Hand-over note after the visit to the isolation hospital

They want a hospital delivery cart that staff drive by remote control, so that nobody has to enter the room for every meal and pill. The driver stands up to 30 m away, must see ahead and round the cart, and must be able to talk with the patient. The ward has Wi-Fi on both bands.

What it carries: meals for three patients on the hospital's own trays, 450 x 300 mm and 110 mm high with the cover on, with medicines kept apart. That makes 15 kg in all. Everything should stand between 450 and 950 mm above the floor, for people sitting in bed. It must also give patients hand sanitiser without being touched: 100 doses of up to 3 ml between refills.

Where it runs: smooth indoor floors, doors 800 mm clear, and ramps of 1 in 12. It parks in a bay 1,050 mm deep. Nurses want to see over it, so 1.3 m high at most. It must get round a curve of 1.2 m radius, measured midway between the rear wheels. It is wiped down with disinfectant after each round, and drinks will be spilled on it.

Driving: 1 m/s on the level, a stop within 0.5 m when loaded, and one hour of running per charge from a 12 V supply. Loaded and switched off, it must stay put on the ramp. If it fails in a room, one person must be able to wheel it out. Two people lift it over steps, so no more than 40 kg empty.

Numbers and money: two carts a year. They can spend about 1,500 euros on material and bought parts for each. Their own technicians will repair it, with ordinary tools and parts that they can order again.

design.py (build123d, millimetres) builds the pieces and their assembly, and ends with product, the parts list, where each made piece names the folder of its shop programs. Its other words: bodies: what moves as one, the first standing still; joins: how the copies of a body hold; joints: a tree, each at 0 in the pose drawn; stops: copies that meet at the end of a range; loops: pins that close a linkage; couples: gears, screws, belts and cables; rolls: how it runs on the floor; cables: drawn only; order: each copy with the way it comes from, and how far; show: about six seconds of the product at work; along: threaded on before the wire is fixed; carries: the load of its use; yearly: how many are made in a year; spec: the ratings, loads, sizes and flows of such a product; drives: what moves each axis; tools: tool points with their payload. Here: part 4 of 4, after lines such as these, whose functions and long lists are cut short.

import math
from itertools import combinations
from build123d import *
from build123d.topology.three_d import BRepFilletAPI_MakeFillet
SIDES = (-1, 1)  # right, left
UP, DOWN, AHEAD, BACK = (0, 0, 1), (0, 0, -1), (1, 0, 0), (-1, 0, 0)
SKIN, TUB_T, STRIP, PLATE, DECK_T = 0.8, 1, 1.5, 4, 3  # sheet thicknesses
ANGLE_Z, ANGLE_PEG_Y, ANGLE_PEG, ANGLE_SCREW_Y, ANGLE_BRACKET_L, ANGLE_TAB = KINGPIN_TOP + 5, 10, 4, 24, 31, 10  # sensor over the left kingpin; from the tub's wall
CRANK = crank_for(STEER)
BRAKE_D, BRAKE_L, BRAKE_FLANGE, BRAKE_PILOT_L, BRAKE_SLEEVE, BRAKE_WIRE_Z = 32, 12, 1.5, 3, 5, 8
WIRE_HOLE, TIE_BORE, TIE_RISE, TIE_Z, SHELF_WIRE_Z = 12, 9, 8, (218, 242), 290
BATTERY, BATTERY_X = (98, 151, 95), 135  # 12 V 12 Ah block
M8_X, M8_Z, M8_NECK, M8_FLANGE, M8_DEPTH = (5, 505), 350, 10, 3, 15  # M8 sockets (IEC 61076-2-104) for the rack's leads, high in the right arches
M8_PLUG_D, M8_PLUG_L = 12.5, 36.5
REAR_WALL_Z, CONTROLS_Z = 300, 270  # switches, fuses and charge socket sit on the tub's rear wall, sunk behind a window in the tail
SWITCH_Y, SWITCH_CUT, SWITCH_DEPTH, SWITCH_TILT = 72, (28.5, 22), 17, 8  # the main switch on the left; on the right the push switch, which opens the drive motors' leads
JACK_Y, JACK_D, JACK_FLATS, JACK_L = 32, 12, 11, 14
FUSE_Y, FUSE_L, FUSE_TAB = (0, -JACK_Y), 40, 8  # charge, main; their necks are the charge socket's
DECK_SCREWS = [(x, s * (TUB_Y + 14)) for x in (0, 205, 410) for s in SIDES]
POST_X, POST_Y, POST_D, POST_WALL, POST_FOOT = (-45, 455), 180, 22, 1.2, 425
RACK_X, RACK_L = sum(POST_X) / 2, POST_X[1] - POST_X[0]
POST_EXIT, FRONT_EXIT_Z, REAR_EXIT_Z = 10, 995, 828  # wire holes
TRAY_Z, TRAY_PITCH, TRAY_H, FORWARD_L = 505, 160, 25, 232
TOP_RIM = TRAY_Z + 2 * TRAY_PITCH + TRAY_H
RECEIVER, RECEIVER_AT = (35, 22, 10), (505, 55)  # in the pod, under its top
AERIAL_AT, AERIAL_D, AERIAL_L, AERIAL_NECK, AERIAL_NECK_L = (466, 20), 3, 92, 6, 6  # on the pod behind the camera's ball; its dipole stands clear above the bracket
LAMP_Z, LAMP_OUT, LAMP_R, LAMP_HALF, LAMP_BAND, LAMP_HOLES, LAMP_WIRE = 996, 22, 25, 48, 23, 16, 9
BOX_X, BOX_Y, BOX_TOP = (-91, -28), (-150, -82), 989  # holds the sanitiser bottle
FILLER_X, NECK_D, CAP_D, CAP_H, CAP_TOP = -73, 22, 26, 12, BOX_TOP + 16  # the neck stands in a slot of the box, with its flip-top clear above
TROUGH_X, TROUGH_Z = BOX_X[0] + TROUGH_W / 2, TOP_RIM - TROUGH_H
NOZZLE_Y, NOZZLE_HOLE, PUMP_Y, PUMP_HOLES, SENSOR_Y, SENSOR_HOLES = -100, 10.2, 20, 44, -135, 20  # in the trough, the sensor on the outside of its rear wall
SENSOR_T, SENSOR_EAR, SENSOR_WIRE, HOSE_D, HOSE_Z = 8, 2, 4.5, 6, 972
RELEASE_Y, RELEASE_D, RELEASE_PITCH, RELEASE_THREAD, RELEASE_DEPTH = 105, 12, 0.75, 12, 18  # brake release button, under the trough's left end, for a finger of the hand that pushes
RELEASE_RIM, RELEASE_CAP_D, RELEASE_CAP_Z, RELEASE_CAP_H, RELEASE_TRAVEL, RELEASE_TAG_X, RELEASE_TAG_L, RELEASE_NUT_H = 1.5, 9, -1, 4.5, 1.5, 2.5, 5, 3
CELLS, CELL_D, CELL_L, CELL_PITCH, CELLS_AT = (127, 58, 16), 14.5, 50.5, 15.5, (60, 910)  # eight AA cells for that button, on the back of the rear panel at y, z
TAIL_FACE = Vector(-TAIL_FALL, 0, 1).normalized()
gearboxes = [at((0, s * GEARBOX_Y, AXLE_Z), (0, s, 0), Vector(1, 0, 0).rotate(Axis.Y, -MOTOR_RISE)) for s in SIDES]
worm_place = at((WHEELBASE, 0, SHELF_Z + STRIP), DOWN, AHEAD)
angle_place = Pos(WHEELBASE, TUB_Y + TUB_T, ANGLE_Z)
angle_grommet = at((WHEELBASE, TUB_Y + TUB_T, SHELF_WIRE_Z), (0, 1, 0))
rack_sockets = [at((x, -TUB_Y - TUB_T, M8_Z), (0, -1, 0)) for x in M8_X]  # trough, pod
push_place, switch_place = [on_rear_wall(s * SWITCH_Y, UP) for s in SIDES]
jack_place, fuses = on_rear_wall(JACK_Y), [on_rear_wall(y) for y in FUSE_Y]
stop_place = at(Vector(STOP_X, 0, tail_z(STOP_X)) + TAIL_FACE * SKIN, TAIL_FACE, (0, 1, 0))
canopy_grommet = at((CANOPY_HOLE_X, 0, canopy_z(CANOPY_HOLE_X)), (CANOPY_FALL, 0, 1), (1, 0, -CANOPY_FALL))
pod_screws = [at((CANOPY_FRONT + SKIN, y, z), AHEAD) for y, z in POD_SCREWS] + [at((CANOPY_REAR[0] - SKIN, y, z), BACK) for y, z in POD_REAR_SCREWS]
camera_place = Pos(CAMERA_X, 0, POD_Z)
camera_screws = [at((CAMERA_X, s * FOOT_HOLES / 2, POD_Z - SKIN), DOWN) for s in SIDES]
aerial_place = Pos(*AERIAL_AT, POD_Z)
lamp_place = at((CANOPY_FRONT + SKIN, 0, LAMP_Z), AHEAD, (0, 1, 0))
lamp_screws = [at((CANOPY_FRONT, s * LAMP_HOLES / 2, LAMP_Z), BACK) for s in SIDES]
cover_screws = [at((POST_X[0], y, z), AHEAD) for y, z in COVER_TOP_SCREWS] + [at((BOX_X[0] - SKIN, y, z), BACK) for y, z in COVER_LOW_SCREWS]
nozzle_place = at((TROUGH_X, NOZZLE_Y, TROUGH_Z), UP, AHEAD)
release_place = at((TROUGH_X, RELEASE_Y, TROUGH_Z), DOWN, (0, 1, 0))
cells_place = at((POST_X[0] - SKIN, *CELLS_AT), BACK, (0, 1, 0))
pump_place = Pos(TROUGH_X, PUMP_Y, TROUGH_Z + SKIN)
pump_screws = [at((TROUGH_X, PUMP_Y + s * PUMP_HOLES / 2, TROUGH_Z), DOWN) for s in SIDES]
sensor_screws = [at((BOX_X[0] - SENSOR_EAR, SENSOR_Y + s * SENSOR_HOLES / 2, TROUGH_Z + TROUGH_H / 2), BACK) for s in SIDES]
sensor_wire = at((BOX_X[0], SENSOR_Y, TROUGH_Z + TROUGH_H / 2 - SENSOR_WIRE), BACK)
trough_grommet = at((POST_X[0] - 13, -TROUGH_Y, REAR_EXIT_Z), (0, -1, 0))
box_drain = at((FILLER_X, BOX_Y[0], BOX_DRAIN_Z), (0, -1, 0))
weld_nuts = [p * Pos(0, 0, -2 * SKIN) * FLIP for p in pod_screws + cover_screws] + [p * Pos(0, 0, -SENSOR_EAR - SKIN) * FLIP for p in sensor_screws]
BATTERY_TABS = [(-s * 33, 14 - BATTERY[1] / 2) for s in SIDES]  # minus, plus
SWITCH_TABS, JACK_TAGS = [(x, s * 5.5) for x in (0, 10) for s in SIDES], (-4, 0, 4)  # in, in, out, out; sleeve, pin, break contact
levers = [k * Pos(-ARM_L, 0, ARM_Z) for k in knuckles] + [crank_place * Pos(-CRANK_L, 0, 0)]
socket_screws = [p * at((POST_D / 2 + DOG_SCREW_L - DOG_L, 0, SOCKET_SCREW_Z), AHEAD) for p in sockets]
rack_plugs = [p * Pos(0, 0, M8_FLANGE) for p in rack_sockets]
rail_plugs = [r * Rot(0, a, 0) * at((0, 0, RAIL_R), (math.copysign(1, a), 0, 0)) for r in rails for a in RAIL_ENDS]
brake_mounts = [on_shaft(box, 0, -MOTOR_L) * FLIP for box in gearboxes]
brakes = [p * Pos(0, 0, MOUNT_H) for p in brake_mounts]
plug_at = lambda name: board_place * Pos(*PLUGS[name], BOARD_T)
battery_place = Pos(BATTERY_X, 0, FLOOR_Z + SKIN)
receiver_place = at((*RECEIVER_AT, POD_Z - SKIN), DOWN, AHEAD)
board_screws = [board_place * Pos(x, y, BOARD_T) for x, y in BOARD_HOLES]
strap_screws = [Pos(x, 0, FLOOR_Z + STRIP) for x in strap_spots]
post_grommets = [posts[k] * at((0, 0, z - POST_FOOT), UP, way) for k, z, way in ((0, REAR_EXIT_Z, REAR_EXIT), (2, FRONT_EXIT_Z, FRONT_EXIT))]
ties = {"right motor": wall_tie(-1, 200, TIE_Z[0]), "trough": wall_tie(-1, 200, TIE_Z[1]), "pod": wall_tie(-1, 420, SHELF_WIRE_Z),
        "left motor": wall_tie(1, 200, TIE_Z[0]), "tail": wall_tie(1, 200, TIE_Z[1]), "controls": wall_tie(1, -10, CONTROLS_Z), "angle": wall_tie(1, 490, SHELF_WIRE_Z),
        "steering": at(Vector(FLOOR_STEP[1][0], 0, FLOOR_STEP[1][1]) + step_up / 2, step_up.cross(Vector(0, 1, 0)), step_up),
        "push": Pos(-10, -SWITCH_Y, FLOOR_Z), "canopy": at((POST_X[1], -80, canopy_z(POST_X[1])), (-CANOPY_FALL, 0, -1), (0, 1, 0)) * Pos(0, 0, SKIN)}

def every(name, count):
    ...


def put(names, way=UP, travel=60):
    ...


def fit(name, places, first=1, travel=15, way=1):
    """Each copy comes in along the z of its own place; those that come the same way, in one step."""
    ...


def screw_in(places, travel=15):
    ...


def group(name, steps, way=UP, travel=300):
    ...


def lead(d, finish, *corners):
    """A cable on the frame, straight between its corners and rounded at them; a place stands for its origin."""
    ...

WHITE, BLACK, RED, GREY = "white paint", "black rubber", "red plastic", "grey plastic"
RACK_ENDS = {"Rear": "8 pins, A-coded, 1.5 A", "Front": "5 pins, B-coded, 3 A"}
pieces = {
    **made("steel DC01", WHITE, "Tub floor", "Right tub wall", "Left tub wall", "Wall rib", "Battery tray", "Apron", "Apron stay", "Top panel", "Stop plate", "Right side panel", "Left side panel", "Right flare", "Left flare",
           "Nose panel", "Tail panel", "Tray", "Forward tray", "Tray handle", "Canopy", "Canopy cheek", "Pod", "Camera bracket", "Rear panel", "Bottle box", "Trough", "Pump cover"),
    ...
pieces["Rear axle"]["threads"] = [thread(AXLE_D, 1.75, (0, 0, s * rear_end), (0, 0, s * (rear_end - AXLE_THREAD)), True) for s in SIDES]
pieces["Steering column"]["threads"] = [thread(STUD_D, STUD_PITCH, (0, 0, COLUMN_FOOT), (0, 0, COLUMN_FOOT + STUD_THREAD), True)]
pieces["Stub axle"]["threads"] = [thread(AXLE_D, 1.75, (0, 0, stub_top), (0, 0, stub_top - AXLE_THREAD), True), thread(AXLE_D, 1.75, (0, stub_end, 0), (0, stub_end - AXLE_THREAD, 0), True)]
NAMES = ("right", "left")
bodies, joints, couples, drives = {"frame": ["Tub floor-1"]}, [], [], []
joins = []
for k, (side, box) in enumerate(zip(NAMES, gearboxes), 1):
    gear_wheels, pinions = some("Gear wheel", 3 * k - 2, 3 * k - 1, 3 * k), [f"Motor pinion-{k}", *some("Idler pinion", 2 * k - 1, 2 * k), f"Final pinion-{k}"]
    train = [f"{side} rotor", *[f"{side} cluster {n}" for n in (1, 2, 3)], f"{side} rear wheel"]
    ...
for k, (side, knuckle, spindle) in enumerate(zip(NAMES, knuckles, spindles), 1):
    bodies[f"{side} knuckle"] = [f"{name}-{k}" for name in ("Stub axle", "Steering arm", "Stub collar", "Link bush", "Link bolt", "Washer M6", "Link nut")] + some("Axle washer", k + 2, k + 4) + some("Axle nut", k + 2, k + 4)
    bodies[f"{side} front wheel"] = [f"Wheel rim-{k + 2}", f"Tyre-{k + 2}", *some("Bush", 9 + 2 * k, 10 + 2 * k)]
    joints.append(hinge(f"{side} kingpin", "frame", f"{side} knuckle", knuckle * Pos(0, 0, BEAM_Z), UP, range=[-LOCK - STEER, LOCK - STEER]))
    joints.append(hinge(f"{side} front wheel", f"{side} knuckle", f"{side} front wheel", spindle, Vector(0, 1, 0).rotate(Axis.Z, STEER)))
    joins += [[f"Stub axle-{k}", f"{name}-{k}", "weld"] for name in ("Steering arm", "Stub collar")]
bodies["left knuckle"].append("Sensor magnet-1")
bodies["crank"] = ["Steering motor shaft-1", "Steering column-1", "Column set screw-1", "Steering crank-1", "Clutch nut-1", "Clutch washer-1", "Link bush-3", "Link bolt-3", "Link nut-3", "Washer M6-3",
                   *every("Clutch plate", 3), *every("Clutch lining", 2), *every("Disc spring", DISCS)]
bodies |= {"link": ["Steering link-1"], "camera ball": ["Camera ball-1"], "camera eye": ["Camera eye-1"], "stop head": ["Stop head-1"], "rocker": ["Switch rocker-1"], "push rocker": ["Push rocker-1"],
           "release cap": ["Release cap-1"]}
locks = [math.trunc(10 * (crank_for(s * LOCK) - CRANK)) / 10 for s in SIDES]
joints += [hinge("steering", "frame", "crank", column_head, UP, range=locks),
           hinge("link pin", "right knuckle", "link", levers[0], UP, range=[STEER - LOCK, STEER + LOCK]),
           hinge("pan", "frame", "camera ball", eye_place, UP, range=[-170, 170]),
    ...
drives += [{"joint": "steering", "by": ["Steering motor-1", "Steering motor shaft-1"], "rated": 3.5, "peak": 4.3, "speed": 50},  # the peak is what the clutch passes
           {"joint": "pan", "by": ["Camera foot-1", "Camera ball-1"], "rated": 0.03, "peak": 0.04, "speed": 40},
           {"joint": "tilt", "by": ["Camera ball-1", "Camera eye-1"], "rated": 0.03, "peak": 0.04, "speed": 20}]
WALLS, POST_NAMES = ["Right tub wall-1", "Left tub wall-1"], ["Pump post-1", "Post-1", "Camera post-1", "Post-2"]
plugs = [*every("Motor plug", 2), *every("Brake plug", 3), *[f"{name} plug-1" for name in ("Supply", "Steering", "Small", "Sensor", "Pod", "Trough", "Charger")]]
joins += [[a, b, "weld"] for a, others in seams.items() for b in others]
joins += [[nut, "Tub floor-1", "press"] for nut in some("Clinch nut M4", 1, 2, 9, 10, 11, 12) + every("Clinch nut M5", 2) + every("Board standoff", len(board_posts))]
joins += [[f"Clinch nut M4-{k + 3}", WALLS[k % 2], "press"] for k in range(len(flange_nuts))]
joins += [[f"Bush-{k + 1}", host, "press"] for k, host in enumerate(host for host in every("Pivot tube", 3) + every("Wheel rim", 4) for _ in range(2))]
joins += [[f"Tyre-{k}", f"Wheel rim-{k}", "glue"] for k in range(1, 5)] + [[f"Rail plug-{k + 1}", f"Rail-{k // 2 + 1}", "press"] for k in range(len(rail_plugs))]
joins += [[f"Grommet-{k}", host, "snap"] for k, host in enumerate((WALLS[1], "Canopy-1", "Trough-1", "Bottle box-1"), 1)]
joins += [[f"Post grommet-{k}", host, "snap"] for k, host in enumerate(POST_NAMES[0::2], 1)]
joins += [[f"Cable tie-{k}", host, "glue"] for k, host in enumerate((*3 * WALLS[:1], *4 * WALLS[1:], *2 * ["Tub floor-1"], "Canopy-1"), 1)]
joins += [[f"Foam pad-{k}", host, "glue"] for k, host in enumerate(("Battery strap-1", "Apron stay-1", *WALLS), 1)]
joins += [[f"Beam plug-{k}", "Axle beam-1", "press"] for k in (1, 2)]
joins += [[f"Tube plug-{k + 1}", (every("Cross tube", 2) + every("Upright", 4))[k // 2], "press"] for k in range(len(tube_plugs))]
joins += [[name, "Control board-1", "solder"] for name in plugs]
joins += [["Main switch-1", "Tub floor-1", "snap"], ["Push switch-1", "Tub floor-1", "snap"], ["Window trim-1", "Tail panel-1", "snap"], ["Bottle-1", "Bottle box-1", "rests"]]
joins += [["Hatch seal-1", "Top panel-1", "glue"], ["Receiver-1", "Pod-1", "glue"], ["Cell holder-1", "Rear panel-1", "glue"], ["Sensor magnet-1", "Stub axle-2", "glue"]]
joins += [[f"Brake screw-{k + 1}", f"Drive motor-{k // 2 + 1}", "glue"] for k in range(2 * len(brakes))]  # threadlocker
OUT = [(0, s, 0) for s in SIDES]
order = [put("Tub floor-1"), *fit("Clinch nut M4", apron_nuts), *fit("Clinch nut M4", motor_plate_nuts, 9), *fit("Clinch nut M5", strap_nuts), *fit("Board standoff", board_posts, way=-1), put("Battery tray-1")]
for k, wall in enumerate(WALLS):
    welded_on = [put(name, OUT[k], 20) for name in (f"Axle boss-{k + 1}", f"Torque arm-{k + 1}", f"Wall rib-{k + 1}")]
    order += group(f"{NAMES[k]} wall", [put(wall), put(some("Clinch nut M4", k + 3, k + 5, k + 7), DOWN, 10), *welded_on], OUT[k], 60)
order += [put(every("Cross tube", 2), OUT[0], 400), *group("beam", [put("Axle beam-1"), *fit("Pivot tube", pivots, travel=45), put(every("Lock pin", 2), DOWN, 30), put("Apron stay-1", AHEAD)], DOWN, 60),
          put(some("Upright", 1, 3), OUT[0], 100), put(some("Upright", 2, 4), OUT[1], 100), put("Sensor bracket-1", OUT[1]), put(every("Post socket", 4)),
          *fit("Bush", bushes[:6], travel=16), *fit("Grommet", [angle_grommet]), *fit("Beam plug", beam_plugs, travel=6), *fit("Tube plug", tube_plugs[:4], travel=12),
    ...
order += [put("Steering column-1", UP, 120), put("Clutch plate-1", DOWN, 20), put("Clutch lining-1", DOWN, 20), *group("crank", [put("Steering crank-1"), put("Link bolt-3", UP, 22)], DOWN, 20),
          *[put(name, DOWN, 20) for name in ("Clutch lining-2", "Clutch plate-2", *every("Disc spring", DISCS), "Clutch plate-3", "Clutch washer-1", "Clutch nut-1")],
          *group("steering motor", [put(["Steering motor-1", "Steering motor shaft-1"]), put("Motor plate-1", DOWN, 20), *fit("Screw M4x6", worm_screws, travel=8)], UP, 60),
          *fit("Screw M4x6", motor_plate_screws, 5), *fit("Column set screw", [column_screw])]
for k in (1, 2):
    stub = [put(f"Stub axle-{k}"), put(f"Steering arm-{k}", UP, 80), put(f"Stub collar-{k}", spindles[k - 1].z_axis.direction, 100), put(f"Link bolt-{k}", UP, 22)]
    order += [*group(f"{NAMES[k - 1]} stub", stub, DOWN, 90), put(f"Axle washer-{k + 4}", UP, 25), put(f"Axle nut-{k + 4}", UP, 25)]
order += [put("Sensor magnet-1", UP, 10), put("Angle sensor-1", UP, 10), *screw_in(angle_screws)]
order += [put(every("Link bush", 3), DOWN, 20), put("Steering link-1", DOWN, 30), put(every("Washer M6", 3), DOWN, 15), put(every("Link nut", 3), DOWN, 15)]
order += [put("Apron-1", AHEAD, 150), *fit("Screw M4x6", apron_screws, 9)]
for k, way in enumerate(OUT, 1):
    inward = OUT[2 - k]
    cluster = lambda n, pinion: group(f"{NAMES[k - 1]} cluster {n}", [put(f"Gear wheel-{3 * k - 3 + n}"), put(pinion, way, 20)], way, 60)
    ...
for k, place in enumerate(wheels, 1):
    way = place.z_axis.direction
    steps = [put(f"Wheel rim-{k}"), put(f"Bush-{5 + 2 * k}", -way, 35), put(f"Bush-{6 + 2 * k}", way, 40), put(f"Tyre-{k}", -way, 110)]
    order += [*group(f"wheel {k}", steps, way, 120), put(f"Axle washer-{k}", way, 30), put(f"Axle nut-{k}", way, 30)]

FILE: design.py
order += group("body", [put("Top panel-1"), put("Stop plate-1", -TAIL_FACE, 20), put("Right side panel-1", OUT[0]), put("Left side panel-1", OUT[1]), put("Nose panel-1", AHEAD), put("Tail panel-1", BACK),
                        put("Right flare-1", OUT[0]), put("Left flare-1", OUT[1]), put(["Stop button-1", "Stop head-1"], TAIL_FACE, 40), put("Stop nut-1", -TAIL_FACE, 40),
                        put("Window trim-1", BACK, 10), put("Hatch seal-1", UP, 20)], UP, 320)

# Board and battery go in from above through the hatch, and come out that way once the rack is unplugged and lifted off
order += [*group("board", [put("Control board-1"), put(plugs, UP, 20)], UP, 320), *screw_in(board_screws), put("Battery-1", UP, 320),
          *group("strap", [put("Battery strap-1"), put("Foam pad-1", DOWN, 110)], UP, 320), *fit("Screw M5x6", strap_screws)]
order += [put(every("Deck standoff", len(DECK_SCREWS)), UP, 15), put("Deck-1"), put(every("Deck screw", len(DECK_SCREWS)), UP, 15)]
pod = [put("Pod-1"), put("Camera bracket-1"), put("Aerial-1", UP, 10), put("Aerial nut-1", DOWN, 10), put("Receiver-1", DOWN, 20),
       put(["Camera foot-1", "Camera ball-1", "Camera eye-1"]), *screw_in(camera_screws),
       put(["Lamp body-1", *every("Lamp lens", 2)], AHEAD), *screw_in(lamp_screws)]
top_tray = [put("Tray-3"), put("Tray handle-1", OUT[0]), put("Tray handle-2", OUT[1]), put(every("Handle grip", 2), DOWN, 30), put(every("Handle bar", 2), DOWN, 20)]
rack = [put("Tray-1"), put(POST_NAMES, UP, 100), put("Tray-2", UP, 400), put("Forward tray-1", AHEAD), *group("top tray", top_tray, UP, 250), put("Rear panel-1", BACK),
        *group("trough", [put("Trough-1"), *fit("Weld nut", weld_nuts[6:], 7, 5)], BACK, 60), put("Bottle box-1", BACK, 80), put(every("Rail", 2)),
        *group("canopy", [put("Canopy-1"), *fit("Weld nut", weld_nuts[:4], 1, 5)], UP, 100), put("Canopy cheek-1", OUT[0]), put("Canopy cheek-2", OUT[1]),
        *fit("Rail plug", rail_plugs), *fit("Grommet", [canopy_grommet, trough_grommet, box_drain], 2, 6),
        *[put(f"Post grommet-{k}", p.x_axis.direction, 5) for k, p in enumerate(post_grommets, 1)], {"put": [f"Cable tie-{len(ties)}"], "path": [[0, 0, -90], [200, 0, 0]]},
        put("Nozzle-1", DOWN, 30), {"put": ["Nozzle nut-1"], "path": [[0, 0, 22], [0, 45, 0], [0, 0, 40]]}, put("Pump-1", UP, 60), *fit("Tapping screw", pump_screws),
        put(["Release button-1", "Release cap-1"], DOWN, 30), put("Release nut-1", UP, 40), put("Cell holder-1", BACK, 30),
        put("Hand sensor-1", BACK), *screw_in(sensor_screws, 8), put("Bottle-1", BACK, 80),
        *group("cover", [put("Pump cover-1"), *fit("Weld nut", weld_nuts[4:6], 5, 5)], BACK, 60), *screw_in(cover_screws),
        *group("pod", pod, UP, 100), *screw_in(pod_screws)]
order += [*group("rack", rack, UP, 80), *fit("Socket set screw", socket_screws),
          *[{"put": [f"{end} rack plug-1"], "path": [[0, -12, 0], [0, 0, -55], [0, -240, 0]]} for end in RACK_ENDS]]

# Electrics
# Wires suit their contacts: PH and eight-pin M8 0.22 mm2 (AWG 24, 1.3 across), XH and five-pin M8 0.33 mm2 (AWG 22, 1.6 across), VH 0.75 mm2 (2.2 across), XT30 1.5 mm2, XT60 2.5 mm2.
# Battery rail: 12.8 V, 12 Ah lithium iron phosphate block > 20 A fuse > main switch, both poles side by side > XT60 plug of the control board.
# Charging: 1 A at up to 14.6 V from the socket's pin through a 2 A fuse to the main fuse's outlet, and back through the board; PH 2 plug.
# Stop: the button (XH 2 plug) feeds a latch relay that holds itself, and that feeds all other relays' coils. The shortest press drops it, and it stays out until the
#   controller gives a new start pulse on the handset's command. Both its start and its hold return through the charge socket's break contact: on a charger it can't come in. Input D2 reads it.
# Drive rail: 12 V, 20 A, from the battery rail through a 30 A relay.
#   Each drive motor: a 10 A run relay, two 10 A reversing relays, a 35 A MOSFET, and a comparator on a shunt that holds 8 A by itself; XT30 plug.
#   Its current passes a self-resetting 4 A fuse, which bears the rated 3.5 A and opens in under a minute of a stall: the winding gains 40 K at most, and the brake stays.
#   A second later a parking relay drops and shorts the motor, so the resistor never carries a push. Neither needs power or the program.
#   The push switch on the tail opens one lead of each drive motor, so that the motors don't drag when the cart is wheeled. It leaves the parking brakes on.
#   The two drive motors face opposite ways, so the left one's leads are crossed at its terminals: with all reversing relays at rest, both wheels roll forward.
#   There are no wheel encoders: the operator drives by the camera.
#   Steering motor: the same channel without the brake, 3 A fuse, held to 2.4 A; VH 2 plug. Its worm holds the wheels, and its clutch slips before it stalls.
#   Pump, 0.25 A: 0.75 A resettable fuse, AO3400 low-side switch.
# Brake rail: 12 V, 0.5 A, from the battery rail through a 1.1 A resettable fuse; three PH 3 plugs, whose sockets are wired alike.
#   Springs close both parking brakes. The brake relay opens them while either run relay is in, and drops a second after both, when the cart has all but stopped:
#   at rest, on the stop button, on a charger and on a flat battery. With the main switch off they close at once.
#   The release button under the trough puts its own eight AA cells across both brakes for as long as a finger holds it. It needs neither the main switch nor any rail.
#   A diode in the cells' red lead keeps the battery from charging them.
# Control rail: 12 V, from the battery rail through a 2 A resettable fuse and a low-voltage disconnect, which opens under 11 V without the program, closes again
#   over 12.6 V, and leaves a drain of 20 uA. Input A3 measures this rail. It feeds the stop button, and so all relays, and these:
#   Arduino Nano. Lamp, 0.17 A: AO3400 low-side switch.
#   5 V rail: 2 A step-down module, for comparators and gate drivers, the camera with its pan and tilt motors (1 A; it talks by Wi-Fi on 5 GHz, clear of the receiver's band),
#   the hand sensor (input A2; 3-core cable), the steering's angle sensor (input A4; XH 3 plug, 3-core cable) and the receiver (input D8), whose handset lies with the operator.
# Rack: camera, receiver and lamp by five wires of an XH 6 plug, the front M8 connector and the front right post; pump and hand sensor by an XH 5 plug, and the release button by its PH 3,
#   the rear M8 connector and the rear right post. It is wired and tested on the bench; its two plugs drop through the post sockets, and each fits only its own.
#   On the board only the two drives' plugs are alike, and the brake rail's three.
# The controller's program must steer to the stick's angle, so that a free stick is straight ahead, share the rear wheels' speeds by that angle, reverse only from rest and at a quarter
#   of the speed, hold the drives to a mean of 10.8 V by input A3, so that a full battery gives no more than 1 m/s,
#   give the brakes 0.2 s to open before it drives, drop the run relays at rest, on loss of signal, when driven motors draw no current and after 2 s at the current limit,
#   flash the lamp after 10 s under 12.4 V, and give one dose for each hand
on_plug = lambda name, y, height: plug_at(name) * Pos(0, y, height)
over = lambda place, z: Vector(place.position.X, place.position.Y, z)
arch = lambda a, b, z: [a, over(a, z), over(b, z), b]
behind = lambda place, x, y, depth, run=26: [place * Pos(x, y, -z) for z in (depth, depth + run)]
square_to = lambda a, b: [*a, Vector(a[1].position.X, b[0].position.Y, b[0].position.Z), b[0]]
on_receiver = lambda end, y: [receiver_place * Pos(end * (RECEIVER[0] / 2 + x), y, RECEIVER[2] / 2) for x in (16, 0)]
minus_tab, plus_tab = [battery_place * Pos(x, y, BATTERY[2] + 9) for x, y in BATTERY_TABS]
(charge_in, charge_out), (fuse_in, fuse_out) = [[behind(fuse, s * 3, 0, FUSE_L + FUSE_TAB) for s in SIDES] for fuse in fuses]
switch_tabs, push_tabs = [[behind(place, x, y, SWITCH_DEPTH + 9) for x, y in SWITCH_TABS] for place in (switch_place, push_place)]
jack_sleeve, jack_pin, jack_break = [behind(jack_place, 0, y, JACK_L + 4.5) for y in JACK_TAGS]
stop_tags = [behind(stop_place, s * 4.4, 0, 34) for s in SIDES]
cell_leads = [cells_place * Pos(x, CELLS[1] / 2, 4) for x in (48, 56)]  # minus, plus


def jumper(x, y):
    """An open loop from one pole of the main switch to the other."""
    half = [(y, 0), (y, 12), (y + 7, 34), (y + 7, 60)]
    return [switch_place * Pos(x, s * side, -SWITCH_DEPTH - 9 - depth) for s in SIDES for side, depth in half[::-s]]


def tied(name, u, v, *along):
    return [ties[name] * Pos(x, u, TIE_RISE + v) for x in along]


def risen(start, name, u, v, before, after):
    """From a plug of the board up, and through a tie."""
    first, last = tied(name, u, v, before, after)
    return [start, over(start, first.position.Z), first, last]


def to_tail(start, u, v):
    return [*risen(start, "tail", u, v, 40, -40), *tied("controls", u, v, 30, -30)]


def to_rack_socket(k, start, dx, dy):
    """From the board to the rear (0) or front (1) M8 socket."""
    way = (1, -1)[k]
    return [*risen(start, ("trough", "pod")[k], dy, dx, 30 * way, -25 * way), *[rack_sockets[k].position + Vector(dx, y, dy) for y in (M8_DEPTH + 22, M8_DEPTH)]]


def up_post(k, dx, dy):
    """From its M8 plug through a post socket to the wire hole of the rear (0) or front (1) right post."""
    x, y, z = rack_plugs[k].position + Vector(dx, -M8_PLUG_L, dy)
    return [(x, y, z), (x, dy - POST_Y, z), (POST_X[k] + dx, dy - POST_Y, z), (POST_X[k] + dx, dy - POST_Y, (REAR_EXIT_Z, FRONT_EXIT_Z)[k] - dy)]


def to_pod(dx, dy):
    return [*up_post(1, dx, dy), (POST_X[1] + dx, -145, FRONT_EXIT_Z - dy), *tied("canopy", dx, dy, -25, 25), *[canopy_grommet * Pos(dx, dy, z) for z in (-18, 12)]]


def to_trough(dx, dy):
    return [*up_post(0, dx, dy), *[trough_grommet.position + Vector(dx, y, -dy) for y in (dx - 12, 20)]]


cables = [
    lead(3.6, RED, plus_tab, over(plus_tab, CONTROLS_Z), *fuse_in[::-1]),
    lead(3.6, RED, *square_to(fuse_out, switch_tabs[1])),
    lead(3.6, RED, *to_tail(on_plug("supply", -3.6, 24), 0, -1.8), *switch_tabs[3][::-1]),
    *[lead(3.6, RED, *jumper(*SWITCH_TABS[k])) for k in (1, 3)],
    lead(3.6, BLACK, *arch(minus_tab, on_plug("supply", 3.6, 24), 290)),
    lead(3.6, RED, *fuse_out, *charge_in[::-1]),
    lead(1.3, RED, *square_to(charge_out, jack_pin)),
    lead(1.3, BLACK, *to_tail(on_plug("charger", -1, 8), -0.9, 2.3), *jack_sleeve[::-1]),
    lead(1.3, "blue plastic", *to_tail(on_plug("charger", 1, 8), 0.9, 2.3), *jack_break[::-1]),
    *[lead(1.6, "yellow plastic", *to_tail(on_plug("stop", s * 1.25, 10), s * 2.7, 1.2), *tag[::-1]) for s, tag in zip(SIDES, stop_tags)],
    lead(2.4, GREY, *risen(on_plug("angle", 0, 10), "angle", 0, 0, -30, 25), angle_grommet * Pos(0, 0, -22), *[angle_place * Pos(0, 40, z) for z in (SHELF_WIRE_Z - ANGLE_Z, 8)]),
    lead(1.6, "white plastic", *to_rack_socket(1, on_plug("pod", -3.75, 10), 2.5, 0)),
    lead(1.6, "white plastic", *to_pod(2.5, 0), on_receiver(1, 20)[0], *on_receiver(1, 0)),
    lead(1.2, BLACK, *behind(aerial_place, 0, 0, AERIAL_NECK_L, 11), *on_receiver(-1, 0)),
    lead(2.4, GREY, *to_rack_socket(0, on_plug("trough", 2.5, 10), 0, -1.2)),
    lead(2.4, GREY, *to_trough(0, -1.2), sensor_wire),
    lead(1.3, RED, *arch(release_place * Pos(RELEASE_TAG_X, 0, -RELEASE_DEPTH - RELEASE_TAG_L), cell_leads[1], TOP_RIM + 15)),
]

for s, colour in zip(SIDES, (RED, BLACK)):
    for k, (box, name) in enumerate(zip(gearboxes, NAMES)):
        tab, clear = [brake_mounts[k] * Pos(-SIDES[k] * s * 12, SIDES[k] * rise, 5) for rise in (2.4, 24)]  # up along the brake mount
        run = [*risen(on_plug(f"{name} motor", s * 2.5, 18), f"{name} motor", s * 1.5, 0, 35, -110), over(clear, TIE_Z[0])]
        if colour == RED:  # by way of the push switch
            there, back = [tied("push", SIDES[k] * 1.5, v, ahead, -35) for v, ahead in ((1.5, 16), (-1.5, 22))]
            cables += [lead(2.8, RED, *run, *there, *push_tabs[k][::-1]), lead(2.8, RED, *push_tabs[k + 2], *square_to(back[::-1], [clear]), tab)]
        else:
            cables.append(lead(2.8, BLACK, *run, clear, tab))
        coil = [brakes[k] * Pos(BRAKE_D / 2 + out, 0, BRAKE_WIRE_Z + s * 0.8) for out in (9, 0)]
        cables.append(lead(1.3, colour, *risen(on_plug(f"{name} brake", 1 - s, 8), f"{name} motor", s * 0.8, 2.6, 35, -121), over(coil[0], TIE_Z[0] + s * 0.8), *coil))
    tag = release_place * Pos(s * RELEASE_TAG_X, 0, -RELEASE_DEPTH - RELEASE_TAG_L)
    along_trough = [Pos(TROUGH_X + 19, y, TROUGH_Z + 12 + s) for y in (-115, tag.position.Y)]
    cables += [
        lead(1.3, "blue plastic", *to_rack_socket(0, on_plug("release", 1 - s, 8), s * 2.2, -0.6)),
        lead(1.3, "blue plastic", *to_trough(s * 2.2, -0.6), along_trough[0], *(arch(along_trough[1], tag, TOP_RIM + 5) if s < 0 else [along_trough[1], cell_leads[0]])),
        lead(2.2, colour, *risen(on_plug("steering", s * 2, 17), "steering", s * 1.5, 0, -30, 15), *[worm_place * Pos(-x, -s * 10.4, -16.5) for x in (115, 100)]),
        *[lead(1.6, colour, *to_rack_socket(1, on_plug("pod", 2.5 + s * 1.25 - 2.5 * dx, 10), dx, s)) for dx in SIDES],
        lead(1.6, colour, *to_pod(-1, s), *[camera_place * Pos(0, s, z) for z in (-14, 0)]),
        lead(1.6, colour, *behind(camera_place, 0, s, 0, 16), *on_receiver(1, s * 2.5)),
        lead(1.6, colour, *to_pod(1, s), *[lamp_place * Pos(s, LAMP_WIRE, z) for z in (-30, 0)]),
        lead(1.3, colour, *to_rack_socket(0, on_plug("trough", s * 1.25 - 3.75, 10), s, 1.2)),
        lead(1.3, colour, *to_trough(s, 1.2), *[(TROUGH_X + 17, y, TROUGH_Z + 6 + s) for y in (-115, PUMP_Y + 55)], *[pump_place * Pos(s * 8, y, 20) for y in (55, 34)]),
    ]

# Hoses of 4 mm bore, bottle to pump and pump to nozzle, without the ties on their barbs
cables += [lead(HOSE_D, "clear", *[(FILLER_X, sum(BOX_Y) / 2 + y, HOSE_Z) for y in (24, 66)], *[pump_place * Pos(0, -y, 27) for y in (80, 40)]),
           lead(HOSE_D, "clear", pump_place * Pos(0, -40, 13), nozzle_place * Pos(0, 0, 13 + SKIN))]

product = {
    "name": "Ward cart",
    "yearly": 2,
    "pieces": pieces,
    "bodies": bodies,
    "joins": joins,
    "joints": joints,
    "stops": [{"joint": "stop", "at": 4, "between": ["Stop head-1", "Stop button-1"]},
              *[{"joint": "steering", "at": lock, "between": [f"Steering arm-{k}", f"Lock pin-{k}"]} for lock in locks for k in (1, 2)]],
    "loops": [{"between": ["link", "left knuckle"], "at": list(levers[1].position), "axis": list(UP)},
              {"between": ["link", "crank"], "type": "slot", "at": list(levers[2].position), "axis": list(UP), "along": list(AHEAD)}],
    "couples": couples,
    "drives": drives,
    "rolls": {"along": list(AHEAD), "wheels": [[f"{side} {end} wheel", f"Tyre-{k}"] for k, (end, side) in enumerate(((e, s) for e in ("rear", "front") for s in NAMES), 1)]},
    "tools": [{"on": "Tray-2", "at": [RACK_X, 0, TRAY_Z + TRAY_PITCH], "payload_kg": 15}],
    "carries": [{"on": [tray], "newtons": 45} for tray in every("Tray", 3)] + [{"on": ["Forward tray-1"], "newtons": 15}],
    "cables": cables,
    "order": order,
    "show": [{"move": {"steering": round(-CRANK, 1)}, "seconds": 1}, {"light": True, "seconds": 0.3}, {"move": {"roll": 700}, "seconds": 1.8},
             {"move": {"pan": -100, "tilt": -25}, "seconds": 1.2}, {"move": {"pan": 80, "tilt": 30}, "seconds": 1.5}, {"move": {"pan": 0, "tilt": 0, "steering": 85}, "seconds": 1},
             {"move": {"steering": round(-CRANK, 1)}, "seconds": 0.7}, {"move": {"roll": 0}, "seconds": 1.5}],
    "spec": {"grams": 30000, "volts": 12, "watts": 100, "run_hours": 1},
}
